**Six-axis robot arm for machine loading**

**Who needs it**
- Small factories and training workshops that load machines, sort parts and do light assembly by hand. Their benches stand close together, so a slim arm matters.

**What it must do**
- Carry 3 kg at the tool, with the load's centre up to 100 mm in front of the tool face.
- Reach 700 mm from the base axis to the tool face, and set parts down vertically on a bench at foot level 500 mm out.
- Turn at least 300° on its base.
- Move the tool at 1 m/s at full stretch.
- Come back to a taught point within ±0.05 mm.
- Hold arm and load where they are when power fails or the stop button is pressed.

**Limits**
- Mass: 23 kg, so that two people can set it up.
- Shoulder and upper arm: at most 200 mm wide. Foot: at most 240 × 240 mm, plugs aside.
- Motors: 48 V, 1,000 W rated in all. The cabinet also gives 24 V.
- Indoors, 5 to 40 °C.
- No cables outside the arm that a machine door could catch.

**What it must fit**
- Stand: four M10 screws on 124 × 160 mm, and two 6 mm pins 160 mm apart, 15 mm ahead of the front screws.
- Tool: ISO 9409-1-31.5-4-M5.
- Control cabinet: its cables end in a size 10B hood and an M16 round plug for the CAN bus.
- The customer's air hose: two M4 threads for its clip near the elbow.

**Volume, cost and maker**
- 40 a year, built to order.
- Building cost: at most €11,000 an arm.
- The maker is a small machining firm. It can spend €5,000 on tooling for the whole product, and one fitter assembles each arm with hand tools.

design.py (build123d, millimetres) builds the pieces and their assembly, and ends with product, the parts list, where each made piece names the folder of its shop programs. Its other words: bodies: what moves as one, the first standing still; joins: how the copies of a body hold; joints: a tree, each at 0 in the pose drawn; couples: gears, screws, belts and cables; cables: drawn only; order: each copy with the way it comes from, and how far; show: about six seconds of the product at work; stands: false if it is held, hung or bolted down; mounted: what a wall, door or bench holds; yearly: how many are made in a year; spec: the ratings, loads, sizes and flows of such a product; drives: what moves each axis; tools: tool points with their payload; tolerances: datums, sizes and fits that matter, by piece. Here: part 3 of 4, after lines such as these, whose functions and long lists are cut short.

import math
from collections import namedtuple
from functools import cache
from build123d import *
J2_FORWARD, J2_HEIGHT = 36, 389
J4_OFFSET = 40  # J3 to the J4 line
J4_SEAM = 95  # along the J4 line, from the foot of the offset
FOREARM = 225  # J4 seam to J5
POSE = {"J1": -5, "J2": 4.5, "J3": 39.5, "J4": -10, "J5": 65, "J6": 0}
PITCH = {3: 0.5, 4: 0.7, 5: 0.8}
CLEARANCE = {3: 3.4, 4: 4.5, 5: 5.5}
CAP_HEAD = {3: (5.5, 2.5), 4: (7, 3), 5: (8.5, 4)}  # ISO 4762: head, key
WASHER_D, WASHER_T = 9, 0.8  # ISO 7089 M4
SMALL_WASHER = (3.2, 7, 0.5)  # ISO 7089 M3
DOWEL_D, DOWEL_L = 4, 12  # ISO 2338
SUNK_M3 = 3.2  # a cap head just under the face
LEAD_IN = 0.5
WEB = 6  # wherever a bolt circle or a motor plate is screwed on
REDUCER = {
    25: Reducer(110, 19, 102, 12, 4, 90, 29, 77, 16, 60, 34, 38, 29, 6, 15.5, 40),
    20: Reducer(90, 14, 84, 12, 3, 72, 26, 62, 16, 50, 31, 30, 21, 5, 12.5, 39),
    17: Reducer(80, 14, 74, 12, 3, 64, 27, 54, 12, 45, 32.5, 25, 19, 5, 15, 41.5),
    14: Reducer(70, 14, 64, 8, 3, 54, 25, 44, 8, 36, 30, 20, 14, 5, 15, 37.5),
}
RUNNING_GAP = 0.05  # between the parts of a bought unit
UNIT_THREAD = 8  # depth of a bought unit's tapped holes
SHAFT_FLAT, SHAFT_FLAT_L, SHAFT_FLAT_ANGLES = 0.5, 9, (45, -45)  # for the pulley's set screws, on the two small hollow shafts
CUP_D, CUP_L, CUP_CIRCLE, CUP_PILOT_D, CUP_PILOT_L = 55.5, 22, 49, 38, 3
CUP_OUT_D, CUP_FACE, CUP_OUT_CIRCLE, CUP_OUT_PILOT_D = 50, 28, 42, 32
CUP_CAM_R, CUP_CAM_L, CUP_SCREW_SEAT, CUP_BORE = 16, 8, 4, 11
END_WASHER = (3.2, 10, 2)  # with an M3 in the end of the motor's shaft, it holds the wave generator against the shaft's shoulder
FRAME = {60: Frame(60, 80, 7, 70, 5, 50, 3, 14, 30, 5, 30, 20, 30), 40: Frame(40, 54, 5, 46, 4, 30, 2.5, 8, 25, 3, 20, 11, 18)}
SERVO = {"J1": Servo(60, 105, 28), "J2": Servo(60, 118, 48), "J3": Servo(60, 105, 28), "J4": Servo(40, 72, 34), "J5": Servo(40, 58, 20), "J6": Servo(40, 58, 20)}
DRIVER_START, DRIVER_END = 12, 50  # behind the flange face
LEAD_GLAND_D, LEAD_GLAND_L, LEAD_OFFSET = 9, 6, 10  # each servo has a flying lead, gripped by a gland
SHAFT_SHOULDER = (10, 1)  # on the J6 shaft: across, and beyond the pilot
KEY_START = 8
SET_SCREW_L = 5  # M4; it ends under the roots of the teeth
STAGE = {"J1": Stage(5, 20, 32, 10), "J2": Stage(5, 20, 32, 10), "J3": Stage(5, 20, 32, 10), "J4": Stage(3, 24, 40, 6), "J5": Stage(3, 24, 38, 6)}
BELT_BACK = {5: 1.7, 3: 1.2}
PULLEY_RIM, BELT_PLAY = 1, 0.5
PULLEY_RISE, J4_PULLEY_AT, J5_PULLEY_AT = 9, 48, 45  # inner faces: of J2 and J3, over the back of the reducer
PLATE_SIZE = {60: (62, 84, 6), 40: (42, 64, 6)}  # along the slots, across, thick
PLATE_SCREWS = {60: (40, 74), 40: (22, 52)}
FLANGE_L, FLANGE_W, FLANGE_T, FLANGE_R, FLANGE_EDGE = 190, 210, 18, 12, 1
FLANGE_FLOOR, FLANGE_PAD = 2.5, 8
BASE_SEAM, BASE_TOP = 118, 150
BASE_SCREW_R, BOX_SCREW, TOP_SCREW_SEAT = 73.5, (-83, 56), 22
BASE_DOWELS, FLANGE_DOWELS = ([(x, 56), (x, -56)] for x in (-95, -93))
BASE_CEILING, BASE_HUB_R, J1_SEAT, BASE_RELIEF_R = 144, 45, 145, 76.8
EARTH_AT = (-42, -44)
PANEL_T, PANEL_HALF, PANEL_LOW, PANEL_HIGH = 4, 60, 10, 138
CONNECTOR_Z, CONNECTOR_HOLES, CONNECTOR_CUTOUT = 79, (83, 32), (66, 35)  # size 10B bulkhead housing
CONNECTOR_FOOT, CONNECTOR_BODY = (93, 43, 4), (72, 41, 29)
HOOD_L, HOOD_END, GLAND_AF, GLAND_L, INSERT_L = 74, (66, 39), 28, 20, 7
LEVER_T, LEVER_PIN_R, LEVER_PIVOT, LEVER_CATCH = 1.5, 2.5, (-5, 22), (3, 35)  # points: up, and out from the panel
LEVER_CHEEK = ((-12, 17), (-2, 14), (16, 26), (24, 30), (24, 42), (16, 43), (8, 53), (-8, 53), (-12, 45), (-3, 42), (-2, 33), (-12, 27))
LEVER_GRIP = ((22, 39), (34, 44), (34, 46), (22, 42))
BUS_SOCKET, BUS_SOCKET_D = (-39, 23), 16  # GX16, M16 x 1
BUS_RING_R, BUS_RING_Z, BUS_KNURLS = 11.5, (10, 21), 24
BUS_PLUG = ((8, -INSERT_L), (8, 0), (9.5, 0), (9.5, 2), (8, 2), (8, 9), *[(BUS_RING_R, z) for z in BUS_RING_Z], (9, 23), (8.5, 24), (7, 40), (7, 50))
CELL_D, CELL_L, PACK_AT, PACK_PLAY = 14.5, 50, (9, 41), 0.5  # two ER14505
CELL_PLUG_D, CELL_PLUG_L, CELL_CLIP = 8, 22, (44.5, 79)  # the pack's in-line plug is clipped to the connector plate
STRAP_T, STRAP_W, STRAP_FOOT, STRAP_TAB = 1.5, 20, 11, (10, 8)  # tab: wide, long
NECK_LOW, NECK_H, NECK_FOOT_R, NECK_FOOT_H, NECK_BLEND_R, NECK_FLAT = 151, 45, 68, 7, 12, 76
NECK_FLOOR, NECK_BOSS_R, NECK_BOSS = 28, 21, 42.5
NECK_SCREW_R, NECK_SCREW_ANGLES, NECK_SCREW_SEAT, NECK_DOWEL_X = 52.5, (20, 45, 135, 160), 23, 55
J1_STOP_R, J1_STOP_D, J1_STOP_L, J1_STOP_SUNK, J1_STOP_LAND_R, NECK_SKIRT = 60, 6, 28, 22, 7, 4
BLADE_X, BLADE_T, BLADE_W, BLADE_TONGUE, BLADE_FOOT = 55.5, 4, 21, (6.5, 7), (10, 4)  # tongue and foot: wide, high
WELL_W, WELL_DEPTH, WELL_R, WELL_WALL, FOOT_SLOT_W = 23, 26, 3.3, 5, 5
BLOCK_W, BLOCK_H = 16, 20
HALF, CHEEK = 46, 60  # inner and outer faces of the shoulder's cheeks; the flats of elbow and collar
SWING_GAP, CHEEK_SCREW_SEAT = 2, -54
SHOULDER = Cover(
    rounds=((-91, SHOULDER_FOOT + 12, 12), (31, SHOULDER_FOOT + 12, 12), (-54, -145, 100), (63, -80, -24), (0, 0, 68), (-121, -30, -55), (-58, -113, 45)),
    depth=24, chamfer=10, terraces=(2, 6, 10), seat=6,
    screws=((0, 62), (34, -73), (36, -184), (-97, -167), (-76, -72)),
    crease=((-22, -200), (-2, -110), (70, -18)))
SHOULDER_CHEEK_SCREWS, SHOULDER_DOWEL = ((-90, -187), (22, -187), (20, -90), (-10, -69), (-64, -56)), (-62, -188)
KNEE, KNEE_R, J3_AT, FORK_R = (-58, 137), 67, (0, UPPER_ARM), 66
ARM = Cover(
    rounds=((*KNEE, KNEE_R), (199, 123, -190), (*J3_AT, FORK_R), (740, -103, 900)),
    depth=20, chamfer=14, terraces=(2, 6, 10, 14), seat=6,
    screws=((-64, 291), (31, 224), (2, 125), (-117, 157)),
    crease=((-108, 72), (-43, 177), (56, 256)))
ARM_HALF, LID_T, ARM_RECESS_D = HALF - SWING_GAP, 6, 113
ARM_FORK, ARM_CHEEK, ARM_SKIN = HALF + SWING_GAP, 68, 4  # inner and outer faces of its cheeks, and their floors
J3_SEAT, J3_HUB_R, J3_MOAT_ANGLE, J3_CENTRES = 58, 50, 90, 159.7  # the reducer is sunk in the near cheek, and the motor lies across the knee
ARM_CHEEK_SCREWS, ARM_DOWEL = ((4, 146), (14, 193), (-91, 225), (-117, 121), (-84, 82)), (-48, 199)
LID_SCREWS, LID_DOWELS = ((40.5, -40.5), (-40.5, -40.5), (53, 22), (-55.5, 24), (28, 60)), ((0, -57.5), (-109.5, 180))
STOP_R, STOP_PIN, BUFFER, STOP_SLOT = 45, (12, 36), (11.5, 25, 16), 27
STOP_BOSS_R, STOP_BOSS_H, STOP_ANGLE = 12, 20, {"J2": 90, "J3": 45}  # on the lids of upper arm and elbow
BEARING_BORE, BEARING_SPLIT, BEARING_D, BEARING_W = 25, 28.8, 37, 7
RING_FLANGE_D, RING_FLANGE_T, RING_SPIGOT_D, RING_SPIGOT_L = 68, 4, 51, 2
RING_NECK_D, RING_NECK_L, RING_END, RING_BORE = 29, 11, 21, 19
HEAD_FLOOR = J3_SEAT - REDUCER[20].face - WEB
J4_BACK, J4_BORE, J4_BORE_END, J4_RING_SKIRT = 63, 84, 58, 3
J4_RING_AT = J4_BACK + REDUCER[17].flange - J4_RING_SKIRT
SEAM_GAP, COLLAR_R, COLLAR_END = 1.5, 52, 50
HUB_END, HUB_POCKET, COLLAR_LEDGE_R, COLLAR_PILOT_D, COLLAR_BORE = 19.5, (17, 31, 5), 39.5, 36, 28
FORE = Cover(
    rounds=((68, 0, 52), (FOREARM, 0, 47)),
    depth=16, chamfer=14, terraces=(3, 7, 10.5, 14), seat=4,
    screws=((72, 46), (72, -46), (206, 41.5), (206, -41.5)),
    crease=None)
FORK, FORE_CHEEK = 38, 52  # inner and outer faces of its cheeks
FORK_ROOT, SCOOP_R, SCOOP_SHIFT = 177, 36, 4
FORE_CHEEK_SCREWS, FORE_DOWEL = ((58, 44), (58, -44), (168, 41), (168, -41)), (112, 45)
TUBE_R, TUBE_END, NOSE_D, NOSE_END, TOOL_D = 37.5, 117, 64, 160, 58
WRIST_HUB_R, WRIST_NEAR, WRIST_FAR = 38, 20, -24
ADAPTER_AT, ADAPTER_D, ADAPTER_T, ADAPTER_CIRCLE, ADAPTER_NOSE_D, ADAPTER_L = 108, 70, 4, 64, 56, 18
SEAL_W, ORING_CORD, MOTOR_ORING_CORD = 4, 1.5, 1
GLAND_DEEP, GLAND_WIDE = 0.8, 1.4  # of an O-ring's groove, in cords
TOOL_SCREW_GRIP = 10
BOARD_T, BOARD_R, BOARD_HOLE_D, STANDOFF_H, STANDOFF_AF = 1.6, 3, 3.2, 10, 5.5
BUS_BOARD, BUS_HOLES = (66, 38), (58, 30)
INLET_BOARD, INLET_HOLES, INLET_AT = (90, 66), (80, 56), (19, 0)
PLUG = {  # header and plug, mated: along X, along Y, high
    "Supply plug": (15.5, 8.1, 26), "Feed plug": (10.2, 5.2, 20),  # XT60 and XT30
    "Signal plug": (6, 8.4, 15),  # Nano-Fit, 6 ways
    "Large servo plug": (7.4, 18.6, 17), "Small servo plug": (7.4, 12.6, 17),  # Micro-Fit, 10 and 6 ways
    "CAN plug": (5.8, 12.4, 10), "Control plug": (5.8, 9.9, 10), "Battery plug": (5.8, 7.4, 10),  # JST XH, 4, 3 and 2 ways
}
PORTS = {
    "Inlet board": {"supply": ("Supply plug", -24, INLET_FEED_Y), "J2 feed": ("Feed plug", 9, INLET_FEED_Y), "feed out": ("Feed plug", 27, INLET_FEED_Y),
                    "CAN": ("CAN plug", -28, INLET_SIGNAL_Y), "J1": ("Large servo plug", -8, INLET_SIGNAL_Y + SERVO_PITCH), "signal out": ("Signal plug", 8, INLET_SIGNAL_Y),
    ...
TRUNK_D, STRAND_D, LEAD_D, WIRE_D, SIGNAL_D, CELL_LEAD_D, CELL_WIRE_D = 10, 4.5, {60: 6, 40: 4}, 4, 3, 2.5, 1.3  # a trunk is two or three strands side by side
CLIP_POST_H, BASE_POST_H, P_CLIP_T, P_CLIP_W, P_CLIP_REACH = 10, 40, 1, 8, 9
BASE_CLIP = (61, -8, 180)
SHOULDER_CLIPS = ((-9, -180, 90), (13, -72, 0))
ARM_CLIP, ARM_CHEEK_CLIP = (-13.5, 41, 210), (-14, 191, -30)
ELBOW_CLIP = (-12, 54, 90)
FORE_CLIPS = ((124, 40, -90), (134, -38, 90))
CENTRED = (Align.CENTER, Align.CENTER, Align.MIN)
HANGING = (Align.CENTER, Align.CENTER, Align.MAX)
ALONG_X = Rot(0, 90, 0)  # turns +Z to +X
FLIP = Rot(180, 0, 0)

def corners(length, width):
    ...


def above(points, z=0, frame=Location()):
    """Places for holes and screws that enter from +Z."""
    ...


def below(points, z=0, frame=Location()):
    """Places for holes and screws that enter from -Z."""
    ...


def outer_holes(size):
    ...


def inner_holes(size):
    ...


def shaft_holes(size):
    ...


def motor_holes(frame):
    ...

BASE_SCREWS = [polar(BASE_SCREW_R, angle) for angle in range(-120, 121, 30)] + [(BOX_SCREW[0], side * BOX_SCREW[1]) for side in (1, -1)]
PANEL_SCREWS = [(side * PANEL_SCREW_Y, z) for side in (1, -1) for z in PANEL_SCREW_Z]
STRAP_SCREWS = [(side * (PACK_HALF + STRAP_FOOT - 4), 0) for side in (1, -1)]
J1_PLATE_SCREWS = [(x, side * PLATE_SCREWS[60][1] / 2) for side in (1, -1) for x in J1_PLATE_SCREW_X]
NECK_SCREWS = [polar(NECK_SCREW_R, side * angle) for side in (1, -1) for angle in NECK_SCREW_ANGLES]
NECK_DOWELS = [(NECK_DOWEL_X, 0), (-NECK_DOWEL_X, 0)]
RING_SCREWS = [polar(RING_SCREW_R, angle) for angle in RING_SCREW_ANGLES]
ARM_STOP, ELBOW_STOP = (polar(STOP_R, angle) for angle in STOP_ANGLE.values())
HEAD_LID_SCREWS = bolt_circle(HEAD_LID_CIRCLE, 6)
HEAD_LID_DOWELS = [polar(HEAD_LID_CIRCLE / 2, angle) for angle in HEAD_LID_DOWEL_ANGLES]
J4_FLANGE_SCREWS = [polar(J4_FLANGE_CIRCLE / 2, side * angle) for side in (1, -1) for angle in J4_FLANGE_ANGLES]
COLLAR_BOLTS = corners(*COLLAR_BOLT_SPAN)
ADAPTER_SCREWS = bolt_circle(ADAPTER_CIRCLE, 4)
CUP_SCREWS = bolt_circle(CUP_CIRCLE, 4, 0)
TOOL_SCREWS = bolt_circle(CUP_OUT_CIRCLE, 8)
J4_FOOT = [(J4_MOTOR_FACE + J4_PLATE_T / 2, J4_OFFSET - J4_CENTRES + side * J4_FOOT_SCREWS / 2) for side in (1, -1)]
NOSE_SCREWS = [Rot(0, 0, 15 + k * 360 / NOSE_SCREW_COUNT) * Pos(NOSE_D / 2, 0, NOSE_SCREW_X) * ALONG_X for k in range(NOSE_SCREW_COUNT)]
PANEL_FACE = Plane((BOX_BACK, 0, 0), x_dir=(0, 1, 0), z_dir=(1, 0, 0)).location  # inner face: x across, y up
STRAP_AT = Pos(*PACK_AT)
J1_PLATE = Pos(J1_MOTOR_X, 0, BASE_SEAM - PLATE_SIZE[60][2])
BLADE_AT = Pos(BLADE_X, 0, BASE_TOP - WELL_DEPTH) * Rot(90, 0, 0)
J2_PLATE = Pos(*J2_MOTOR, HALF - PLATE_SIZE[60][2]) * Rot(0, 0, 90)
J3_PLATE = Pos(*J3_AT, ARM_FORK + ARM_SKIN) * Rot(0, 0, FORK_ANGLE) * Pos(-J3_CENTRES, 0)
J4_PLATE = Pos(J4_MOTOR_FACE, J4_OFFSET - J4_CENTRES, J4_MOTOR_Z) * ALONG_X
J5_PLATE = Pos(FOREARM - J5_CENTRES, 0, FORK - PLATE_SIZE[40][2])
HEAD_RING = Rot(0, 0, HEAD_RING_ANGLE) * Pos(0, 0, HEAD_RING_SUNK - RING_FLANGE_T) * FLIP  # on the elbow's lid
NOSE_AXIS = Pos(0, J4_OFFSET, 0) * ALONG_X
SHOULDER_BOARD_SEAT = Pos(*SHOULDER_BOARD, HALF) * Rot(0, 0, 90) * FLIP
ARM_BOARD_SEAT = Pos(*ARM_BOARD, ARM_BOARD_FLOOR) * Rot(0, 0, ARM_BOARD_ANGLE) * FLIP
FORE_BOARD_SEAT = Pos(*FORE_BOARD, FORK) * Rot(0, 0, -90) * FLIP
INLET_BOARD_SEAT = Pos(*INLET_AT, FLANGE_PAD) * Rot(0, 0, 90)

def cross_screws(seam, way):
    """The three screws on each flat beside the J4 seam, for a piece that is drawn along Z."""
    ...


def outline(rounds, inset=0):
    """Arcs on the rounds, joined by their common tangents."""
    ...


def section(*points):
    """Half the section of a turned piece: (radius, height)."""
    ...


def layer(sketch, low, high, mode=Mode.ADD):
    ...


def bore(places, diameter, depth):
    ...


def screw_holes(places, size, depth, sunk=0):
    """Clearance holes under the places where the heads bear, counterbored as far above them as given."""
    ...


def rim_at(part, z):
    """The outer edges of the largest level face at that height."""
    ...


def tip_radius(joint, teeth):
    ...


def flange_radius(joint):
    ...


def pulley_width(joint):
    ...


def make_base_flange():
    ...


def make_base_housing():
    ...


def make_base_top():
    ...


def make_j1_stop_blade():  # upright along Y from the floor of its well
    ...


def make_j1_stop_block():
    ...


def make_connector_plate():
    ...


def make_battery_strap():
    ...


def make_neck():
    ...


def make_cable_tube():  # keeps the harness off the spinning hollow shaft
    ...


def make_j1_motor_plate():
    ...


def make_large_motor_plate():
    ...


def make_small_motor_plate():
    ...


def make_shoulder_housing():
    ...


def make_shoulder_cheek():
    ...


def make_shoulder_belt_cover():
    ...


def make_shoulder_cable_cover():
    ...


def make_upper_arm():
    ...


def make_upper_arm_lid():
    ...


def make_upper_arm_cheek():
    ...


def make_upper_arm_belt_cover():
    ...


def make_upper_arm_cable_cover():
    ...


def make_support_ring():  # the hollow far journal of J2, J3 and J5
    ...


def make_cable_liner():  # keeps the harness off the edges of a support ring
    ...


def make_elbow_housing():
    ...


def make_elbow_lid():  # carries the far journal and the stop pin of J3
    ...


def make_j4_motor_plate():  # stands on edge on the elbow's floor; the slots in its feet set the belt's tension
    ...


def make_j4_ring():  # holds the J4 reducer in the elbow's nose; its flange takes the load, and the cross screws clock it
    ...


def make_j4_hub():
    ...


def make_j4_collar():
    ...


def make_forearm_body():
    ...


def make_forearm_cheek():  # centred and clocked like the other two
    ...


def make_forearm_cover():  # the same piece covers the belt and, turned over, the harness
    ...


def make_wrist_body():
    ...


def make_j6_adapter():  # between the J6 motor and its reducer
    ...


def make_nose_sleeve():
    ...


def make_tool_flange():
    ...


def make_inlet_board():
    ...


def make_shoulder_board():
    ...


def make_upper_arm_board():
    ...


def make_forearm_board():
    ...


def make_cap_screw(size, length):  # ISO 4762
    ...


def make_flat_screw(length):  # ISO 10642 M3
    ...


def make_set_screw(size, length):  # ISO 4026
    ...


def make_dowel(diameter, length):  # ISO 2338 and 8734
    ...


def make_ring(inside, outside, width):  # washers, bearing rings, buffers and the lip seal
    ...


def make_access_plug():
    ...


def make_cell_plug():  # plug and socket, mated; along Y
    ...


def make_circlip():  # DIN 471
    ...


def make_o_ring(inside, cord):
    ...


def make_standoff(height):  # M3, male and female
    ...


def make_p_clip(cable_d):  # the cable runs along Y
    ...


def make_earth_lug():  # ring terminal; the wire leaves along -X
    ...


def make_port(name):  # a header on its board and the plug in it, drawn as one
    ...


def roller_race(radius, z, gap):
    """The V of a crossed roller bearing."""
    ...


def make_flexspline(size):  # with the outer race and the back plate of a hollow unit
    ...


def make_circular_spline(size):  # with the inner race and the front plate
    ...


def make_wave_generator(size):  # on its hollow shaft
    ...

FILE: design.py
def make_cup_housing():  # the circular spline of J6, with the outer race
    race, gap = CUP_OUT_CIRCLE / 2 - 2, RUNNING_GAP
    with BuildPart() as part:
        revolve(section((CUP_CAM_R + gap, -CUP_PILOT_L), (CUP_PILOT_D / 2 - LEAD_IN, -CUP_PILOT_L), (CUP_PILOT_D / 2, LEAD_IN - CUP_PILOT_L), (CUP_PILOT_D / 2, 0), (CUP_D / 2, 0), (CUP_D / 2, CUP_L - 2),
                        (race + gap, CUP_L - 2), *reversed(roller_race(race, CUP_L - 8, gap)), (race + gap, 0), (CUP_CAM_R + gap, 0)), Axis.Z)
        bore(below(CUP_SCREWS), 3, UNIT_THREAD)
    return part.part


def make_cup_output():  # the flexspline of J6, with the inner race
    race, gap = CUP_OUT_CIRCLE / 2 - 2, RUNNING_GAP
    with BuildPart() as part:
        revolve(section((CUP_CAM_R + 1 + gap, gap), (race, gap), *roller_race(race, CUP_L - 8, 0), (race, CUP_L - 2 + gap), (CUP_OUT_D / 2, CUP_L - 2 + gap), (CUP_OUT_D / 2, CUP_FACE),
                        (CUP_OUT_PILOT_D / 2, CUP_FACE), (CUP_OUT_PILOT_D / 2, CUP_FACE + CUP_PILOT_L), (0, CUP_FACE + CUP_PILOT_L), (0, CUP_CAM_L + 2 * gap), (CUP_CAM_R + 1 + gap, CUP_CAM_L + 2 * gap)), Axis.Z)
        bore(above([(0, 0)], CUP_FACE + CUP_PILOT_L), CUP_BORE, CUP_FACE)
        bore(above(TOOL_SCREWS, CUP_FACE), 3, UNIT_THREAD - LEAD_IN)
    return part.part


def keyed_shaft(frame):
    f = FRAME[frame]
    with BuildSketch() as shape:
        Circle(f.shaft_d / 2)
        Rectangle(f.shaft_d / 2 + 0.4 * f.key, f.key, align=(Align.MIN, Align.CENTER))
    return shape.sketch


def make_cup_wave_generator():  # its hub reaches back to the shoulder of the motor's shaft
    hub, back = FRAME[40].shaft_d, FRAME[40].pilot + SHAFT_SHOULDER[1] - ADAPTER_L
    with BuildPart() as part:
        revolve(section((0, back), (hub, back), (hub, RUNNING_GAP), (CUP_CAM_R + 1, RUNNING_GAP), (CUP_CAM_R + 1, CUP_CAM_L), (0, CUP_CAM_L)), Axis.Z)
        layer(keyed_shaft(40), back, CUP_CAM_L, Mode.SUBTRACT)
    return part.part


def servo_gland(joint):
    """Where the lead leaves a servo: behind the driver on the large ones, from the back on the small ones."""
    servo = SERVO[joint]
    f = FRAME[servo.frame]
    return Pos((f.side + f.driver_t) / 2, 0, -DRIVER_END - LEAD_GLAND_L) if servo.frame == 60 else Pos(LEAD_OFFSET, 0, -servo.length - LEAD_GLAND_L)


@cache
def make_servo_case(joint):  # stator, brake, encoder and driver
    servo = SERVO[joint]
    f, gap = FRAME[servo.frame], RUNNING_GAP
    notch = f.side - f.circle / math.sqrt(2) + CAP_HEAD[f.screw][0] + 1
    with BuildPart() as case:
        with BuildSketch():
            Rectangle(f.side, f.side)
            Circle(f.corner_d / 2, mode=Mode.INTERSECT)
        extrude(amount=-f.flange)
        with BuildSketch():
            Rectangle(f.side, f.side)
            with Locations(*corners(f.side, f.side)):
                RectangleRounded(notch, notch, f.screw, mode=Mode.SUBTRACT)
        extrude(amount=-servo.length)
        Cylinder(f.pilot_d / 2, f.pilot, align=CENTRED)
        with Locations((f.side / 2, 0, -DRIVER_START)):
            Box(f.driver_t, f.driver_w, min(DRIVER_END, servo.length) - DRIVER_START, align=(Align.MIN, Align.CENTER, Align.MAX))
        with Locations(servo_gland(joint)):
            Cylinder(LEAD_GLAND_D / 2, LEAD_GLAND_L, align=CENTRED)
        bore(above([(0, 0)], f.pilot), f.shaft_d + 2 * gap, f.pilot + DRIVER_START)
        bore(above([(0, 0)], gap - DRIVER_START), f.rotor_d + 0.6, servo.stack + 2 * gap)
        screw_holes(above(motor_holes(servo.frame)), f.screw, f.flange)
    return case.part


@cache
def make_servo_rotor(joint):
    servo = SERVO[joint]
    f = FRAME[servo.frame]
    with BuildPart() as rotor:
        with Locations((0, 0, -DRIVER_START)):
            Cylinder(f.rotor_d / 2, servo.stack, align=HANGING)
            Cylinder(f.shaft_d / 2, DRIVER_START + f.shaft, align=CENTRED)
        layer(keyed_shaft(servo.frame), KEY_START, f.shaft)
        if joint == "J6":
            with Locations((0, 0, f.pilot + SHAFT_SHOULDER[1])):
                Cylinder(SHAFT_SHOULDER[0] / 2, SHAFT_SHOULDER[1] - LEAD_IN, align=HANGING)
            bore(above([(0, 0)], f.shaft), 3, UNIT_THREAD)
    return rotor.part


def set_screw_places(joint, shaft_d, length, angles):
    return [Rot(0, 0, angle) * Pos(shaft_d / 2 + length, 0, pulley_width(joint) / 2) * ALONG_X for angle in angles]


def pulley_teeth(joint, count):
    pitch, tip = STAGE[joint].pitch, tip_radius(joint, count)
    with BuildSketch() as teeth:
        Circle(tip)
        with PolarLocations(tip - 0.12 * pitch, count):
            Circle(0.31 * pitch, mode=Mode.SUBTRACT)
    return teeth.sketch


@cache
def make_motor_pulley(joint):
    frame, teeth = SERVO[joint].frame, STAGE[joint].motor_teeth
    with BuildPart() as pulley:
        layer(pulley_teeth(joint, teeth), PULLEY_RIM, pulley_width(joint) - PULLEY_RIM)
        with Locations((0, 0, 0), (0, 0, pulley_width(joint) - PULLEY_RIM)):
            Cylinder(flange_radius(joint), PULLEY_RIM, align=CENTRED)
        layer(keyed_shaft(frame), 0, pulley_width(joint), Mode.SUBTRACT)
        bore(set_screw_places(joint, 0, tip_radius(joint, teeth) + 1, [90]), 4, tip_radius(joint, teeth))
    return pulley.part


@cache
def make_input_pulley(joint, size):  # no flanges, so that the belt slides on; bolted to the large hollow shafts, held by set screws on the flats of the small ones
    unit, width, teeth = REDUCER[size], pulley_width(joint), STAGE[joint].input_teeth
    with BuildPart() as pulley:
        layer(pulley_teeth(joint, teeth), 0, width)
        if size >= 20:
            bore(below([(0, 0)]), unit.shaft_d, unit.back - PULLEY_RISE)
            bore(below([(0, 0)]), unit.bore - 2, width)
            screw_holes(above(shaft_holes(size), width), 3, width)
        else:
            bore(below([(0, 0)]), unit.shaft_d, width)
            bore(set_screw_places(joint, 0, tip_radius(joint, teeth) + 1, SHAFT_FLAT_ANGLES), 4, tip_radius(joint, teeth))
    return pulley.part


def belt_slant(joint, centres):
    """Of the free runs against the line of centres, in radians."""
    stage = STAGE[joint]
    return math.asin(stage.pitch * (stage.input_teeth - stage.motor_teeth) / math.tau / centres)


@cache
def make_belt(joint, centres):  # from the reducer at the origin to the motor on +X; its teeth are drawn on the free runs
    stage, slant = STAGE[joint], belt_slant(joint, centres)
    large, small, run = tip_radius(joint, stage.input_teeth), tip_radius(joint, stage.motor_teeth), centres * math.cos(slant)
    pulleys, free = ((0, 0, large), (centres, 0, small)), int((run - 2 * math.sqrt(stage.pitch * large)) / stage.pitch)
    with BuildPart() as belt:
        with BuildSketch():
            add(outline(pulleys, -BELT_BACK[stage.pitch]))
            add(outline(pulleys), mode=Mode.SUBTRACT)
            with Locations(*[Rot(0, 0, -side * math.degrees(slant)) * Pos(run / 2, side * large) for side in (1, -1)]):
                with GridLocations(stage.pitch, 0, free, 1):
                    Circle(0.3 * stage.pitch)
        extrude(amount=stage.width)
    return belt.part


def make_connector_base():  # bulkhead housing with its insert and lever pins; along Z from the panel
    with BuildPart() as base:
        with BuildSketch():
            RectangleRounded(*CONNECTOR_FOOT[:2], 4)
        extrude(amount=CONNECTOR_FOOT[2])
        with BuildSketch():
            RectangleRounded(*CONNECTOR_BODY[:2], 3)
        extrude(amount=CONNECTOR_BODY[2])
        with BuildSketch():
            RectangleRounded(CONNECTOR_CUTOUT[0] - 8, CONNECTOR_CUTOUT[1] - 2, 2)
        extrude(amount=-INSERT_L)
        screw_holes(above(corners(*CONNECTOR_HOLES), CONNECTOR_FOOT[2]), 4, CONNECTOR_FOOT[2])
        with Locations(Pos(0, *LEVER_PIVOT) * ALONG_X):
            Cylinder(LEVER_PIN_R, CONNECTOR_BODY[0] + 2 * LEVER_T + 1)
    return base.part


def make_connector_hood():
    length, width, start = CONNECTOR_BODY
    with BuildPart() as hood:
        with BuildSketch(Plane.XY.offset(start)):
            RectangleRounded(length, width, 3)
        with BuildSketch(Plane.XY.offset(start + HOOD_L)):
            RectangleRounded(*HOOD_END, 3)
        loft(ruled=True)
        fillet(rim_at(hood, start + HOOD_L), 2.5)
        with Locations(Pos(0, *LEVER_CATCH) * ALONG_X):
            Cylinder(LEVER_PIN_R, length + 2 * LEVER_T + 1)
    return hood.part


def make_connector_lever():
    half = CONNECTOR_BODY[0] / 2
    with BuildPart() as lever:
        with BuildSketch(Plane.YZ):
            Polygon(*LEVER_CHEEK, align=None)
            fillet(vertices(), 2)
            with Locations(LEVER_PIVOT, LEVER_CATCH):
                Circle(LEVER_PIN_R, mode=Mode.SUBTRACT)
        extrude(amount=half + LEVER_T + 0.2, both=True)
        with Locations((0, CONNECTOR_BODY[1] / 2 + 1, 0)):
            Box(2 * half + 0.4, 2 * CONNECTOR_BODY[1], 2 * HOOD_L, align=(Align.CENTER, Align.MAX, Align.MIN), mode=Mode.SUBTRACT)
        with BuildSketch(Plane.YZ):
            Polygon(*LEVER_GRIP, align=None)
        extrude(amount=half - 4, both=True)
    return lever.part


def make_connector_gland():  # M25
    with BuildPart() as gland:
        for z, height in ((0, 4), (GLAND_L - 14, 11)):
            with BuildSketch(Plane.XY.offset(z)):
                RegularPolygon(GLAND_AF / 2, 6, major_radius=False, rotation=30)
            extrude(amount=height)
        Cylinder(GLAND_AF / 2 - 1, GLAND_L, align=CENTRED)
        fillet(rim_at(gland, GLAND_L), 2.5)
        bore(above([(0, 0)], GLAND_L), GLAND_AF / 2, GLAND_L / 2)
    return gland.part


def make_bus_connector():  # GX16 socket with its plug, coupling ring and cable clamp
    with BuildPart() as plug:
        revolve(section((0, -INSERT_L), *BUS_PLUG, (0, BUS_PLUG[-1][1])), Axis.Z)
        with BuildSketch(Plane.XY.offset(BUS_RING_Z[0] - 1)):  # the knurl of the coupling ring
            with PolarLocations(BUS_RING_R, BUS_KNURLS):
                Rectangle(0.8, 0.8, rotation=45)
        extrude(amount=BUS_RING_Z[1] - BUS_RING_Z[0] + 2, mode=Mode.SUBTRACT)
        with Locations((0, 0, BUS_PLUG[-1][1] - 1)):
            Box(8, 19, 7, align=HANGING)
        bore(above([(0, 0)], BUS_PLUG[-1][1]), 7, 6)
    return plug.part


def make_battery_pack():  # two cells in a sleeve
    with BuildPart() as pack:
        with BuildSketch(Plane.YZ):
            with Locations((0, CELL_D / 2)):
                RectangleRounded(2 * CELL_D, CELL_D, CELL_D / 2 - 1)
        extrude(amount=CELL_L / 2, both=True)
    return pack.part


TURRET = Rot(0, 0, POSE["J1"])
AT_J2 = TURRET * Pos(J2_FORWARD, 0, J2_HEIGHT) * Rot(90, 0, 0)
AT_ARM = AT_J2 * Rot(0, 0, POSE["J2"])
AT_J3 = AT_ARM * Pos(*J3_AT) * Rot(0, 0, -POSE["J3"])
AT_J4 = AT_J3 * Pos(J4_SEAM, J4_OFFSET, 0) * Rot(POSE["J4"], 0, 0)
AT_J5 = AT_J4 * Pos(FOREARM, 0, 0) * Rot(0, 0, POSE["J5"])
AT_NECK = TURRET * Pos(0, 0, NECK_LOW)
AT_NOSE, AT_COLLAR, AT_WRIST = AT_J3 * NOSE_AXIS, AT_J4 * ALONG_X, AT_J5 * ALONG_X
AT_TOOL = AT_WRIST * Rot(0, 0, POSE["J6"])
AT_CONNECTOR = PANEL_FACE * Pos(0, CONNECTOR_Z, -PANEL_T) * Rot(0, 180, 0)
AT_ARM_LID, AT_ELBOW_LID = AT_ARM * Pos(0, 0, -ARM_HALF), AT_J3 * Pos(0, 0, -HALF)
AT_STOP = [AT_ARM_LID * Pos(*ARM_STOP) * FLIP, AT_ELBOW_LID * Pos(*ELBOW_STOP) * FLIP]
AT_RING = [AT_ARM_LID * Pos(0, 0, LID_T) * FLIP, AT_ELBOW_LID * HEAD_RING, AT_J5 * Pos(0, 0, WRIST_FAR - RING_FLANGE_T) * FLIP]
BOARD_SEATS = dict(zip(PORTS, (INLET_BOARD_SEAT, AT_J2 * SHOULDER_BOARD_SEAT, AT_ARM * ARM_BOARD_SEAT, AT_J4 * FORE_BOARD_SEAT)))
POSTS = [post for at, holes in zip(BOARD_SEATS.values(), (INLET_HOLES, BUS_HOLES, BUS_HOLES, BUS_HOLES)) for post in above(corners(*holes), 0, at)]
BOARD_TOP = STANDOFF_H + BOARD_T
PORT_AT = {(board, use): BOARD_SEATS[board] * Pos(x, y, BOARD_TOP) for board, uses in PORTS.items() for use, (_, x, y) in uses.items()}
PLUGGED = {name: [(board, use) for board, use in PORT_AT if PORTS[board][use][0] == name] for name in PLUG}

BASE_POST = Pos(*BASE_CLIP[:2], FLANGE_PAD) * Rot(0, 0, BASE_CLIP[2])
CLIP_POSTS = [at * Pos(x, y, -HALF - WEB) * Rot(0, 0, angle) * FLIP for at, clips in ((AT_J2, SHOULDER_CLIPS), (AT_ARM, [ARM_CHEEK_CLIP])) for x, y, angle in clips]
CLIP_POSTS += [AT_J3 * Pos(*ELBOW_CLIP[:2], HEAD_FLOOR) * Rot(0, 0, ELBOW_CLIP[2]) * FLIP]
CLIPS = [*[post * Pos(0, 0, CLIP_POST_H) for post in CLIP_POSTS], BASE_POST * Pos(0, 0, BASE_POST_H), AT_ARM_LID * Pos(*ARM_CLIP[:2], STOP_BOSS_H) * Rot(0, 0, ARM_CLIP[2]),
         *[AT_J4 * Pos(x, y, -FORE_CHEEK) * Rot(0, 0, angle) * FLIP for x, y, angle in FORE_CLIPS]]  # the last holds the J6 lead
CELL_CLIP_AT = PANEL_FACE * Pos(*CELL_CLIP) * Rot(0, 0, 180)
CELL_PLUG_AT = CELL_CLIP_AT * Pos(P_CLIP_REACH, 0, P_CLIP_T + CELL_PLUG_D / 2)
STOP_BLOCKS = [BLADE_AT * Rot(0, turn, 0) * Pos(0, WELL_DEPTH - LEAD_IN - BLOCK_H / 2, BLADE_T / 2) for turn in (0, 180)]
EARTH = Pos(*EARTH_AT, FLANGE_PAD)

# ---- The drives: each reducer's size, the places of its flexspline and its circular spline, its motor and its pulleys ----
SIZE = {"J1": 20, "J2": 25, "J3": 20, "J4": 17, "J5": 14}
J1_BACK = Pos(0, 0, J1_SEAT + REDUCER[20].face) * FLIP
FLEXSPLINE = {"J1": TURRET * J1_BACK, "J2": AT_J2 * Pos(0, 0, HALF) * FLIP, "J3": AT_ARM * Pos(*J3_AT, J3_SEAT) * FLIP, "J4": AT_NOSE * Pos(0, 0, J4_BACK), "J5": AT_J4 * Pos(FOREARM, 0, FORK) * FLIP}
CIRCULAR = {"J1": J1_BACK, "J2": AT_ARM * Pos(0, 0, HALF) * FLIP, "J3": AT_J3 * Pos(0, 0, J3_SEAT) * FLIP, "J4": AT_COLLAR * Pos(0, 0, J4_BACK - J4_SEAM), "J5": AT_J5 * Pos(0, 0, FORK) * FLIP}
WAVE = {**FLEXSPLINE, "J1": J1_BACK}
CUP_AT = Pos(0, 0, ADAPTER_AT + ADAPTER_L)
PLATE = {"J1": J1_PLATE, "J2": AT_J2 * J2_PLATE, "J3": AT_ARM * J3_PLATE, "J4": AT_J3 * J4_PLATE, "J5": AT_J4 * J5_PLATE}
MOTOR = {**PLATE, "J1": PLATE["J1"] * Rot(0, 0, 90), "J4": PLATE["J4"] * Rot(0, 0, -90), "J6": AT_WRIST * Pos(0, 0, ADAPTER_AT)}
J1_PULLEY = J1_BACK * Pos(0, 0, REDUCER[20].front - (REDUCER[20].back - PULLEY_RISE))
INPUT_PULLEY = {"J1": J1_PULLEY, "J2": AT_J2 * Pos(0, 0, HALF + PULLEY_RISE), "J3": AT_ARM * Pos(*J3_AT, J3_SEAT + PULLEY_RISE), "J4": AT_NOSE * Pos(0, 0, J4_PULLEY_AT), "J5": AT_J4 * Pos(FOREARM, 0, J5_PULLEY_AT)}


def motor_centre(joint):
    """The motor's axis, seen from the reducer's pulley."""
    at = (INPUT_PULLEY[joint].inverse() * MOTOR[joint]).position
    return Vector(at.X, at.Y)


def motor_pulley_place(joint):
    middle = MOTOR[joint].inverse() * INPUT_PULLEY[joint] * Pos(0, 0, pulley_width(joint) / 2)
    return MOTOR[joint] * Pos(0, 0, middle.position.Z - pulley_width(joint) / 2)


def belt(joint):
    centre = motor_centre(joint)
    place = INPUT_PULLEY[joint] * Pos(0, 0, PULLEY_RIM + BELT_PLAY) * Rot(0, 0, math.degrees(math.atan2(centre.Y, centre.X)))
    return place * make_belt(joint, centre.length)


PLATE_WASHERS = {joint: below(corners(*PLATE_SCREWS[SERVO[joint].frame]), 0, PLATE[joint]) for joint in ("J2", "J5")}
PLATE_WASHERS.update(J1=below(J1_PLATE_SCREWS, 0, PLATE["J1"]), J3=above(corners(*PLATE_SCREWS[60]), PLATE_SIZE[60][2], PLATE["J3"]), J4=below(J4_FOOT, HEAD_FLOOR - WEB, AT_J3))
END_WASHER_AT = AT_WRIST * CUP_AT * Pos(0, 0, CUP_CAM_L)

# ---- Screws: standard, size, length and the places where their heads bear ----
SCREWS = {
    "Flange screw": ("ISO4762", 5, 20, below(BASE_SCREWS, WEB)),
    "Base top screw": ("ISO4762", 4, 30, above(BASE_SCREWS, BASE_SEAM + TOP_SCREW_SEAT)),
    "Panel screw": ("ISO4762", 4, 10, below(PANEL_SCREWS, -PANEL_T, PANEL_FACE)),
    "Connector screw": ("ISO4762", 4, 8, above(corners(*CONNECTOR_HOLES), CONNECTOR_FOOT[2], AT_CONNECTOR)),
    "Strap screw": ("ISO4762", 3, 5, above(STRAP_SCREWS, STRAP_T, PANEL_FACE * STRAP_AT)),
    "Neck screw": ("ISO4762", 5, 30, below(NECK_SCREWS, NECK_SCREW_SEAT, AT_NECK)),
    "Shoulder cheek screw": ("ISO4762", 4, 16, below(SHOULDER_CHEEK_SCREWS, CHEEK_SCREW_SEAT, AT_J2)),
    "Shoulder near screw": ("ISO4762", 3, 12, above(SHOULDER.screws, CHEEK + SHOULDER.seat, AT_J2)),
    "Shoulder far screw": ("ISO4762", 3, 12, below(SHOULDER.screws, -CHEEK - SHOULDER.seat, AT_J2)),
    "Lid screw": ("ISO4762", 3, 10, below(LID_SCREWS, SUNK_M3 - ARM_HALF, AT_ARM)),
    "Arm ring screw": ("ISO4762", 3, 10, below(RING_SCREWS, -RING_FLANGE_T, AT_RING[0])),
    "Arm cheek screw": ("ISO4762", 4, 25, below(ARM_CHEEK_SCREWS, CHEEK_SCREW_SEAT, AT_ARM)),
    "Arm near screw": ("ISO4762", 3, 12, above(ARM.screws, ARM_CHEEK + ARM.seat, AT_ARM)),
    "Arm far screw": ("ISO4762", 3, 12, below(ARM.screws, -ARM_CHEEK - ARM.seat, AT_ARM)),
    "Elbow lid screw": ("ISO4762", 3, 8, below(HEAD_LID_SCREWS, SUNK_M3, AT_ELBOW_LID)),
    "Elbow ring screw": ("ISO4762", 3, 10, above(RING_SCREWS, 0, AT_RING[1])),
    "Elbow cross screw": ("ISO10642", 3, 12, [AT_NOSE * place for place in cross_screws(J4_SEAM, -1)]),
    "Collar cross screw": ("ISO10642", 3, 12, [AT_COLLAR * place for place in cross_screws(0, 1)]),
    "J4 flange screw": ("ISO4762", 3, 10, above(J4_FLANGE_SCREWS, J4_SEAM - SUNK_M3, AT_NOSE)),
    "Collar bolt": ("ISO4762", 5, 50, above(COLLAR_BOLTS, COLLAR_END + WEB, AT_COLLAR)),
    "Forearm cheek screw": ("ISO4762", 3, 10, below(FORE_CHEEK_SCREWS, SUNK_M3 - FORE_CHEEK, AT_J4)),
    "Forearm near screw": ("ISO4762", 3, 10, above(FORE.screws, FORE_CHEEK + FORE.seat, AT_J4)),
    "Forearm far screw": ("ISO4762", 3, 10, below(FORE.screws, -FORE_CHEEK - FORE.seat, AT_J4)),
    "Wrist ring screw": ("ISO4762", 3, 10, above(RING_SCREWS, 0, AT_RING[2])),
    "Adapter screw": ("ISO4762", 3, 10, above(ADAPTER_SCREWS, ADAPTER_AT + ADAPTER_T, AT_WRIST)),
    "J6 reducer screw": ("ISO4762", 3, 20, below(CUP_SCREWS, ADAPTER_AT + CUP_SCREW_SEAT, AT_WRIST)),
    "Nose screw": ("ISO10642", 3, 8, [AT_WRIST * place for place in NOSE_SCREWS]),
    "Tool flange screw": ("ISO4762", 3, 16, above(TOOL_SCREWS, CUP_FACE + TOOL_SCREW_GRIP, AT_TOOL * CUP_AT)),
    "Earth screw": ("ISO4762", 4, 8, [EARTH * Pos(0, 0, WASHER_T)]),
    "Clip screw": ("ISO4762", 3, 6, [clip * Pos(0, 0, P_CLIP_T) for clip in CLIPS]),
    "Cell clip screw": ("ISO4762", 3, 5, [CELL_CLIP_AT * Pos(0, 0, P_CLIP_T + SMALL_WASHER[2])]),
    "Board screw": ("ISO4762", 3, 6, [post * Pos(0, 0, BOARD_TOP) for post in POSTS]),
    "J6 shaft screw": ("ISO4762", 3, 8, [END_WASHER_AT * Pos(0, 0, END_WASHER[2])]),
}
for joint, servo in SERVO.items():
    frame = FRAME[servo.frame]
    SCREWS[f"{joint} motor screw"] = ("ISO4762", frame.screw, 12 if servo.frame == 60 else 10, below(motor_holes(servo.frame), -frame.flange, MOTOR[joint]))
for joint, size in SIZE.items():
    unit, outer_way = REDUCER[size], below(outer_holes(size)) if joint == "J4" else above(outer_holes(size), REDUCER[size].flange)
    SCREWS[f"{joint} outer screw"] = ("ISO4762", unit.screw, unit.flange + WEB, [FLEXSPLINE[joint] * place for place in outer_way])
    SCREWS[f"{joint} inner screw"] = ("ISO4762", unit.screw, 2 * WEB, above(inner_holes(size), unit.face + WEB, CIRCULAR[joint]))
    SCREWS[f"{joint} plate screw"] = ("ISO4762", 4, 12, [place * Pos(0, 0, WASHER_T) for place in PLATE_WASHERS[joint]])
    SCREWS[f"{joint} set screw"] = ("ISO4026", 4, SET_SCREW_L, [motor_pulley_place(joint) * place for place in set_screw_places(joint, FRAME[SERVO[joint].frame].shaft_d, SET_SCREW_L, [90])])
    if size >= 20:
        SCREWS[f"{joint} pulley screw"] = ("ISO4762", 3, 12 if size == 25 else 16, above(shaft_holes(size), pulley_width(joint), INPUT_PULLEY[joint]))
    else:
        SCREWS[f"{joint} pulley screw"] = ("ISO4026", 4, SET_SCREW_L, [INPUT_PULLEY[joint] * place for place in set_screw_places(joint, unit.shaft_d - 2 * SHAFT_FLAT, SET_SCREW_L, SHAFT_FLAT_ANGLES)])

DOWELS = {
    "Flange dowel": above(FLANGE_DOWELS, FLANGE_T), "Base top dowel": above(BASE_DOWELS, BASE_SEAM), "Neck dowel": above(NECK_DOWELS, NECK_H, AT_NECK),
    "Shoulder dowel": above([SHOULDER_DOWEL], -HALF, AT_J2), "Lid dowel": above(LID_DOWELS, LID_T - ARM_HALF, AT_ARM),
    "Arm dowel": above([ARM_DOWEL], 0, AT_ARM_LID), "Elbow dowel": above(HEAD_LID_DOWELS, DOWEL_L / 2, AT_ELBOW_LID), "Forearm dowel": above([FORE_DOWEL], -HALF, AT_J4),
}


def screws(name):
    standard, size, length, places = SCREWS[name]
    shape = {"ISO4762": make_cap_screw, "ISO4026": make_set_screw}[standard](size, length) if standard != "ISO10642" else make_flat_screw(length)
    return [place * shape for place in places]


def dowels(name):
    return [place * Pos(0, 0, -DOWEL_L / 2) * make_dowel(DOWEL_D, DOWEL_L) for place in DOWELS[name]]


def ports(name):
    return [PORT_AT[port] * make_port(name) for port in PLUGGED[name]]


if __name__ == "__main__":
    large_plate, support_ring, cable_tube, cable_liner = make_large_motor_plate(), make_support_ring(), make_cable_tube(), make_cable_liner()
    circlip, stop_block, access_plug = make_circlip(), make_j1_stop_block(), make_access_plug()
    assembly = Compound(children=[
        Location() * make_base_flange(),  # Base flange-1
        Pos(0, 0, FLANGE_T) * make_base_housing(),  # Base housing-1
        Pos(0, 0, BASE_SEAM) * make_base_top(),  # Base top-1
        PANEL_FACE * Pos(0, 0, -PANEL_T) * make_connector_plate(),  # Connector plate-1
        PANEL_FACE * STRAP_AT * make_battery_strap(),  # Battery strap-1
        PANEL_FACE * STRAP_AT * make_battery_pack(),  # Battery pack-1
        CELL_PLUG_AT * make_cell_plug(),  # Cell plug-1
        CELL_CLIP_AT * make_p_clip(CELL_PLUG_D),  # Cell clip-1
        CELL_CLIP_AT * Pos(0, 0, P_CLIP_T) * make_ring(*SMALL_WASHER),  # Cell clip washer-1
        AT_CONNECTOR * make_connector_base(),  # Connector base-1
        AT_CONNECTOR * make_connector_hood(),  # Connector hood-1
        AT_CONNECTOR * make_connector_lever(),  # Connector lever-1
        AT_CONNECTOR * Pos(0, 0, CONNECTOR_BODY[2] + HOOD_L) * make_connector_gland(),  # Connector gland-1
        PANEL_FACE * Pos(*BUS_SOCKET, -PANEL_T) * FLIP * make_bus_connector(),  # Bus connector-1
        AT_NECK * make_neck(),  # Neck-1
        AT_J2 * make_shoulder_housing(),  # Shoulder housing-1
        AT_J2 * make_shoulder_cheek(),  # Shoulder cheek-1
        AT_J2 * Pos(0, 0, CHEEK) * make_shoulder_belt_cover(),  # Shoulder belt cover-1
        AT_J2 * Pos(0, 0, -CHEEK) * make_shoulder_cable_cover(),  # Shoulder cable cover-1
        AT_ARM * make_upper_arm(),  # Upper arm-1
        AT_ARM_LID * make_upper_arm_lid(),  # Upper arm lid-1
        AT_ARM * make_upper_arm_cheek(),  # Upper arm cheek-1
        AT_ARM * Pos(0, 0, ARM_CHEEK) * make_upper_arm_belt_cover(),  # Upper arm belt cover-1
        AT_ARM * Pos(0, 0, -ARM_CHEEK) * make_upper_arm_cable_cover(),  # Upper arm cable cover-1
        AT_J3 * make_elbow_housing(),  # Elbow housing-1
        AT_ELBOW_LID * make_elbow_lid(),  # Elbow lid-1
        AT_NOSE * Pos(0, 0, J4_RING_AT) * make_j4_ring(),  # J4 ring-1
        AT_COLLAR * make_j4_hub(),  # J4 hub-1
        AT_COLLAR * make_j4_collar(),  # J4 collar-1
        AT_J4 * make_forearm_body(),  # Forearm body-1
        AT_J4 * make_forearm_cheek(),  # Forearm cheek-1
        AT_J4 * Pos(0, 0, FORE_CHEEK) * make_forearm_cover(),  # Forearm cover-1
        AT_J4 * Pos(0, 0, -FORE_CHEEK) * FLIP * make_forearm_cover(),  # Forearm cover-2
        AT_WRIST * make_wrist_body(),  # Wrist body-1
        MOTOR["J6"] * make_j6_adapter(),  # J6 adapter-1
        AT_WRIST * make_nose_sleeve(),  # Nose sleeve-1
        AT_TOOL * make_tool_flange(),  # Tool flange-1
        AT_NECK * Pos(0, 0, NECK_BOSS) * cable_tube,  # Cable tube-1
        AT_COLLAR * Pos(0, 0, HUB_END) * cable_tube,  # Cable tube-2
        PLATE["J1"] * make_j1_motor_plate(),  # J1 motor plate-1
        *[PLATE[joint] * large_plate for joint in ("J2", "J3")],  # Large motor plate
        PLATE["J4"] * make_j4_motor_plate(),  # J4 motor plate-1
        PLATE["J5"] * make_small_motor_plate(),  # Small motor plate-1
        *[at * support_ring for at in AT_RING],  # Support ring
        *[at * Pos(0, 0, RING_NECK_L) * make_ring(BEARING_BORE, BEARING_SPLIT, BEARING_W) for at in AT_RING],  # Bearing inner ring
        *[at * Pos(0, 0, RING_NECK_L) * make_ring(BEARING_SPLIT + 2 * RUNNING_GAP, BEARING_D, BEARING_W) for at in AT_RING],  # Bearing outer ring
        *[at * Pos(0, 0, RING_NECK_L + BEARING_W) * circlip for at in AT_RING],  # Circlip
        *[at * Pos(0, 0, RING_END) * cable_liner for at in AT_RING],  # Cable liner
        *[at * access_plug for at in above(COLLAR_BOLTS, FORK_ROOT, AT_COLLAR)],  # Access plug
        BLADE_AT * Pos(0, 0, -BLADE_T / 2) * make_j1_stop_blade(),  # J1 stop blade-1
        *[at * stop_block for at in STOP_BLOCKS],  # J1 stop block
        AT_NECK * Pos(-J1_STOP_R, 0, NECK_FOOT_H + J1_STOP_SUNK - J1_STOP_L) * make_dowel(J1_STOP_D, J1_STOP_L),  # J1 stop pin-1
        *[at * Pos(0, 0, -STOP_BOSS_H) * make_dowel(*STOP_PIN) for at in AT_STOP],  # Stop pin
        *[at * make_ring(*BUFFER) for at in AT_STOP],  # Stop buffer
        AT_WRIST * Pos(0, 0, NOSE_END - SEAL_W - LEAD_IN) * make_ring(CUP_OUT_D, TOOL_D, SEAL_W),  # Nose seal-1
        AT_WRIST * CUP_AT * Pos(0, 0, -GLAND_DEEP * ORING_CORD / 2) * make_o_ring(CUP_PILOT_D, ORING_CORD),  # J6 O-ring-1
        MOTOR["J6"] * Pos(0, 0, GLAND_DEEP * MOTOR_ORING_CORD / 2) * make_o_ring(FRAME[40].pilot_d, MOTOR_ORING_CORD),  # J6 motor O-ring-1
        AT_TOOL * CUP_AT * Pos(0, 0, CUP_FACE + GLAND_DEEP * ORING_CORD / 2) * make_o_ring(CUP_OUT_PILOT_D, ORING_CORD),  # Tool O-ring-1
        FLEXSPLINE["J1"] * make_flexspline(SIZE["J1"]),  # J1 flexspline-1
        CIRCULAR["J1"] * make_circular_spline(SIZE["J1"]),  # J1 circular spline-1
        WAVE["J1"] * make_wave_generator(SIZE["J1"]),  # J1 wave generator-1
        INPUT_PULLEY["J1"] * make_input_pulley("J1", SIZE["J1"]),  # J1 input pulley-1
        belt("J1"),  # J1 belt-1
        motor_pulley_place("J1") * make_motor_pulley("J1"),  # J1 motor pulley-1
        MOTOR["J1"] * make_servo_case("J1"),  # J1 servo-1
        MOTOR["J1"] * make_servo_rotor("J1"),  # J1 rotor-1
        FLEXSPLINE["J2"] * make_flexspline(SIZE["J2"]),  # J2 flexspline-1
        CIRCULAR["J2"] * make_circular_spline(SIZE["J2"]),  # J2 circular spline-1
        WAVE["J2"] * make_wave_generator(SIZE["J2"]),  # J2 wave generator-1
        INPUT_PULLEY["J2"] * make_input_pulley("J2", SIZE["J2"]),  # J2 input pulley-1
        belt("J2"),  # J2 belt-1
        motor_pulley_place("J2") * make_motor_pulley("J2"),  # J2 motor pulley-1
        MOTOR["J2"] * make_servo_case("J2"),  # J2 servo-1
        MOTOR["J2"] * make_servo_rotor("J2"),  # J2 rotor-1
        FLEXSPLINE["J3"] * make_flexspline(SIZE["J3"]),  # J3 flexspline-1
        CIRCULAR["J3"] * make_circular_spline(SIZE["J3"]),  # J3 circular spline-1
        WAVE["J3"] * make_wave_generator(SIZE["J3"]),  # J3 wave generator-1
        INPUT_PULLEY["J3"] * make_input_pulley("J3", SIZE["J3"]),  # J3 input pulley-1
        belt("J3"),  # J3 belt-1
        motor_pulley_place("J3") * make_motor_pulley("J3"),  # J3 motor pulley-1
        MOTOR["J3"] * make_servo_case("J3"),  # J3 servo-1
        MOTOR["J3"] * make_servo_rotor("J3"),  # J3 rotor-1
        FLEXSPLINE["J4"] * make_flexspline(SIZE["J4"]),  # J4 flexspline-1
        CIRCULAR["J4"] * make_circular_spline(SIZE["J4"]),  # J4 circular spline-1
        WAVE["J4"] * make_wave_generator(SIZE["J4"]),  # J4 wave generator-1
        INPUT_PULLEY["J4"] * make_input_pulley("J4", SIZE["J4"]),  # J4 input pulley-1
        belt("J4"),  # J4 belt-1
        motor_pulley_place("J4") * make_motor_pulley("J4"),  # J4 motor pulley-1
        MOTOR["J4"] * make_servo_case("J4"),  # J4 servo-1
        MOTOR["J4"] * make_servo_rotor("J4"),  # J4 rotor-1
        FLEXSPLINE["J5"] * make_flexspline(SIZE["J5"]),  # J5 flexspline-1
        CIRCULAR["J5"] * make_circular_spline(SIZE["J5"]),  # J5 circular spline-1
        WAVE["J5"] * make_wave_generator(SIZE["J5"]),  # J5 wave generator-1
        INPUT_PULLEY["J5"] * make_input_pulley("J5", SIZE["J5"]),  # J5 input pulley-1
        belt("J5"),  # J5 belt-1
        motor_pulley_place("J5") * make_motor_pulley("J5"),  # J5 motor pulley-1
        MOTOR["J5"] * make_servo_case("J5"),  # J5 servo-1
        MOTOR["J5"] * make_servo_rotor("J5"),  # J5 rotor-1
        AT_WRIST * CUP_AT * make_cup_housing(),  # J6 circular spline-1
        AT_TOOL * CUP_AT * make_cup_output(),  # J6 flexspline-1
        AT_WRIST * CUP_AT * make_cup_wave_generator(),  # J6 wave generator-1
        MOTOR["J6"] * make_servo_case("J6"),  # J6 servo-1
        MOTOR["J6"] * make_servo_rotor("J6"),  # J6 rotor-1
        END_WASHER_AT * make_ring(*END_WASHER),  # End washer-1
        BOARD_SEATS["Inlet board"] * Pos(0, 0, STANDOFF_H) * make_inlet_board(),  # Inlet board-1
        BOARD_SEATS["Shoulder board"] * Pos(0, 0, STANDOFF_H) * make_shoulder_board(),  # Shoulder board-1
        BOARD_SEATS["Upper arm board"] * Pos(0, 0, STANDOFF_H) * make_upper_arm_board(),  # Upper arm board-1
        BOARD_SEATS["Forearm board"] * Pos(0, 0, STANDOFF_H) * make_forearm_board(),  # Forearm board-1
        *[post * make_standoff(STANDOFF_H) for post in POSTS],  # Standoff
        *ports("Supply plug"),  # Supply plug
        *ports("Feed plug"),  # Feed plug
        *ports("Signal plug"),  # Signal plug
        *ports("Large servo plug"),  # Large servo plug
        *ports("Small servo plug"),  # Small servo plug
        *ports("CAN plug"),  # CAN plug
        *ports("Control plug"),  # Control plug
        *ports("Battery plug"),  # Battery plug
        EARTH * make_earth_lug(),  # Earth lug-1
        *[post * make_standoff(CLIP_POST_H) for post in CLIP_POSTS],  # Clip post
        BASE_POST * make_standoff(BASE_POST_H),  # Base post-1
        *[at * make_p_clip(TRUNK_D) for at in CLIPS[:-1]],  # Trunk clip
        CLIPS[-1] * make_p_clip(LEAD_D[40]),  # Lead clip-1
        *[at * make_ring(CLEARANCE[4] - 0.2, WASHER_D, WASHER_T) for joint in SIZE for at in PLATE_WASHERS[joint]],  # Plate washer
        *dowels("Flange dowel"),  # Flange dowel
        *dowels("Base top dowel"),  # Base top dowel
        *dowels("Neck dowel"),  # Neck dowel
        *dowels("Shoulder dowel"),  # Shoulder dowel
        *dowels("Lid dowel"),  # Lid dowel
        *dowels("Arm dowel"),  # Arm dowel
        *dowels("Elbow dowel"),  # Elbow dowel
        *dowels("Forearm dowel"),  # Forearm dowel
        *screws("Flange screw"),  # Flange screw
        *screws("Base top screw"),  # Base top screw
        *screws("Panel screw"),  # Panel screw
        *screws("Connector screw"),  # Connector screw
        *screws("Strap screw"),  # Strap screw
        *screws("Neck screw"),  # Neck screw
        *screws("Shoulder cheek screw"),  # Shoulder cheek screw
        *screws("Shoulder near screw"),  # Shoulder near screw
        *screws("Shoulder far screw"),  # Shoulder far screw
        *screws("Lid screw"),  # Lid screw
        *screws("Arm ring screw"),  # Arm ring screw
        *screws("Arm cheek screw"),  # Arm cheek screw
        *screws("Arm near screw"),  # Arm near screw
        *screws("Arm far screw"),  # Arm far screw
        *screws("Elbow lid screw"),  # Elbow lid screw
        *screws("Elbow ring screw"),  # Elbow ring screw
        *screws("Elbow cross screw"),  # Elbow cross screw
        *screws("Collar cross screw"),  # Collar cross screw
        *screws("J4 flange screw"),  # J4 flange screw
        *screws("Collar bolt"),  # Collar bolt
        *screws("Forearm cheek screw"),  # Forearm cheek screw
        *screws("Forearm near screw"),  # Forearm near screw
        *screws("Forearm far screw"),  # Forearm far screw
        *screws("Wrist ring screw"),  # Wrist ring screw
        *screws("Adapter screw"),  # Adapter screw
        *screws("J6 reducer screw"),  # J6 reducer screw
        *screws("Nose screw"),  # Nose screw
        *screws("Tool flange screw"),  # Tool flange screw
        *screws("Earth screw"),  # Earth screw
        *screws("Clip screw"),  # Clip screw
        *screws("Cell clip screw"),  # Cell clip screw
        *screws("Board screw"),  # Board screw
        *screws("J1 outer screw"),  # J1 outer screw
        *screws("J1 inner screw"),  # J1 inner screw
        *screws("J1 pulley screw"),  # J1 pulley screw
        *screws("J1 motor screw"),  # J1 motor screw
        *screws("J1 set screw"),  # J1 set screw
        *screws("J1 plate screw"),  # J1 plate screw
        *screws("J2 outer screw"),  # J2 outer screw
        *screws("J2 inner screw"),  # J2 inner screw
        *screws("J2 pulley screw"),  # J2 pulley screw
        *screws("J2 motor screw"),  # J2 motor screw
        *screws("J2 set screw"),  # J2 set screw
        *screws("J2 plate screw"),  # J2 plate screw
        *screws("J3 outer screw"),  # J3 outer screw
        *screws("J3 inner screw"),  # J3 inner screw
        *screws("J3 pulley screw"),  # J3 pulley screw
        *screws("J3 motor screw"),  # J3 motor screw
        *screws("J3 set screw"),  # J3 set screw
        *screws("J3 plate screw"),  # J3 plate screw
        *screws("J4 outer screw"),  # J4 outer screw
        *screws("J4 inner screw"),  # J4 inner screw
        *screws("J4 pulley screw"),  # J4 pulley screw
        *screws("J4 motor screw"),  # J4 motor screw
        *screws("J4 set screw"),  # J4 set screw
        *screws("J4 plate screw"),  # J4 plate screw
        *screws("J5 outer screw"),  # J5 outer screw
        *screws("J5 inner screw"),  # J5 inner screw
        *screws("J5 pulley screw"),  # J5 pulley screw
        *screws("J5 motor screw"),  # J5 motor screw
        *screws("J5 set screw"),  # J5 set screw
        *screws("J5 plate screw"),  # J5 plate screw
        *screws("J6 motor screw"),  # J6 motor screw
        *screws("J6 shaft screw"),  # J6 shaft screw
    ])


# ---- The product ----
ANODISED = "#b7b4a2 anodised aluminium"
MADE = {name: ("aluminium 6061-T6", ANODISED) for name in (
    "Base flange", "Base housing", "Base top", "Neck", "Shoulder housing", "Shoulder cheek", "Shoulder belt cover", "Shoulder cable cover", "Upper arm", "Upper arm lid",
    "Upper arm cheek", "Upper arm belt cover", "Upper arm cable cover", "Elbow housing", "Elbow lid", "J4 ring", "J4 hub", "J4 collar", "Forearm body", "Forearm cheek", "Forearm cover",
    "Wrist body", "J6 adapter", "Nose sleeve", "Tool flange", "J1 motor plate", "Large motor plate", "J4 motor plate", "Small motor plate")}
MADE.update({"Connector plate": ("aluminium 5052-H32", ANODISED), "Battery strap": ("aluminium 5052-H32", "aluminium"), "Support ring": ("aluminium 7075-T6", "aluminium"),
             "Cable tube": ("acetal (POM)", "white plastic"), "Cable liner": ("acetal (POM)", "white plastic"), "J1 stop blade": ("wear steel 450 HB", "blackened steel"),
             "J1 stop block": ("rubber NBR", "black rubber"), **{board: ("FR4", "green") for board in PORTS}})
RATIO = {"J1": -100, "J2": 101, "J3": 101, "J4": 101, "J5": 101, "J6": -80}  # one more where the flexspline is on the link that carries the motor
TURNED_SPLINE = {joint: "flexspline" if joint in ("J1", "J6") else "circular spline" for joint in RATIO}
REDUCER_GRAMS = {25: 1440, 20: 890, 17: 630, 14: 450}
SERVO_DATA = {"J1": (200, 0.64, 1250), "J2": (400, 1.27, 1550), "J3": (200, 0.64, 1250), "J4": (100, 0.32, 530), "J5": (50, 0.16, 400), "J6": (50, 0.16, 400)}  # W, N m, g
BRAKED = ("J1", "J2", "J3")
HIGH_TORQUE = ("J2", "J3", "J5")  # their reducers are of the stronger series, which has the same sizes
RATING = {"J1": (40, 82, 90), "J2": (87, 157, 90), "J3": (40, 82, 90), "J4": (22, 54, 150), "J5": (10, 28, 150), "J6": (7.8, 23, 180)}  # N m rated and peak, degrees a second
# Load diagram: 3 kg with its centre up to 100 mm from the tool face, 2 kg up to 250 mm; J5 then holds 9.4 and 9.7 N m.
LINKS = ("base", "shoulder", "upper arm", "elbow", "forearm", "wrist", "tool")
AXIS = {"J1": TURRET * Pos(0, 0, J1_SEAT + WEB), "J2": AT_J2, "J3": AT_J3 * FLIP, "J4": AT_COLLAR, "J5": AT_J5, "J6": AT_WRIST * CUP_AT * Pos(0, 0, CUP_L)}


def point(at, *local):
    return [round(v, 3) for v in (at * Pos(*local or (0, 0, 0))).position]


def way(at, *local):
    return [round(v, 6) for v in ((at * Pos(*local or (0, 0, 1))).position - at.position).normalized()]


def threads(places, size, depth, male=False):
    return [{"male": male, "d": size, "pitch": PITCH[size], "from": point(at), "to": point(at, 0, 0, -depth)} for at in places]


def numbered(name, first, last=None):
    return [f"{name}-{k}" for k in range(first, (last or first) + 1)]


def all_of(*names):
    count = lambda name: len(SCREWS[name][3]) if name in SCREWS else len(DOWELS[name]) if name in DOWELS else 1
    return [copy for name in names for copy in ([name] if name.rpartition("-")[2].isdigit() else numbered(name, 1, count(name)))]


def unit_part(bought, grams, finish="steel", material="steel", **more):
    return {"bought": bought, "material": material, "finish": finish, "grams": round(grams, 1), **more}


CONNECTOR = "heavy-duty connector size 10B, 10 poles 16 A and earth: bulkhead housing, hood, lever and M25 gland"
pieces = {name: {"folder": name.lower().replace(" ", "_"), "material": material, "finish": finish} for name, (material, finish) in MADE.items()}

pieces.update({name: {"bought": f"{standard} M{size}x{length}", "finish": "zinc steel"} for name, (standard, size, length, _) in SCREWS.items()})
pieces.update({name: {"bought": f"ISO2338 {DOWEL_D}x{DOWEL_L}"} for name in DOWELS})
pieces.update({
    "Battery pack": unit_part("encoder backup battery, 2 x ER14505 lithium 3.6 V 2.4 Ah, with lead and plug", 40, "blue plastic", "PVC"),
    "Connector base": unit_part(CONNECTOR, 150, "#7b7f78 paint", "aluminium"),
    "Connector hood": unit_part(CONNECTOR, 190, "#7b7f78 paint", "aluminium"),
    "Connector lever": unit_part(CONNECTOR, 35, "zinc steel"),
    "Connector gland": unit_part(CONNECTOR, 45, "nickel", "brass"),
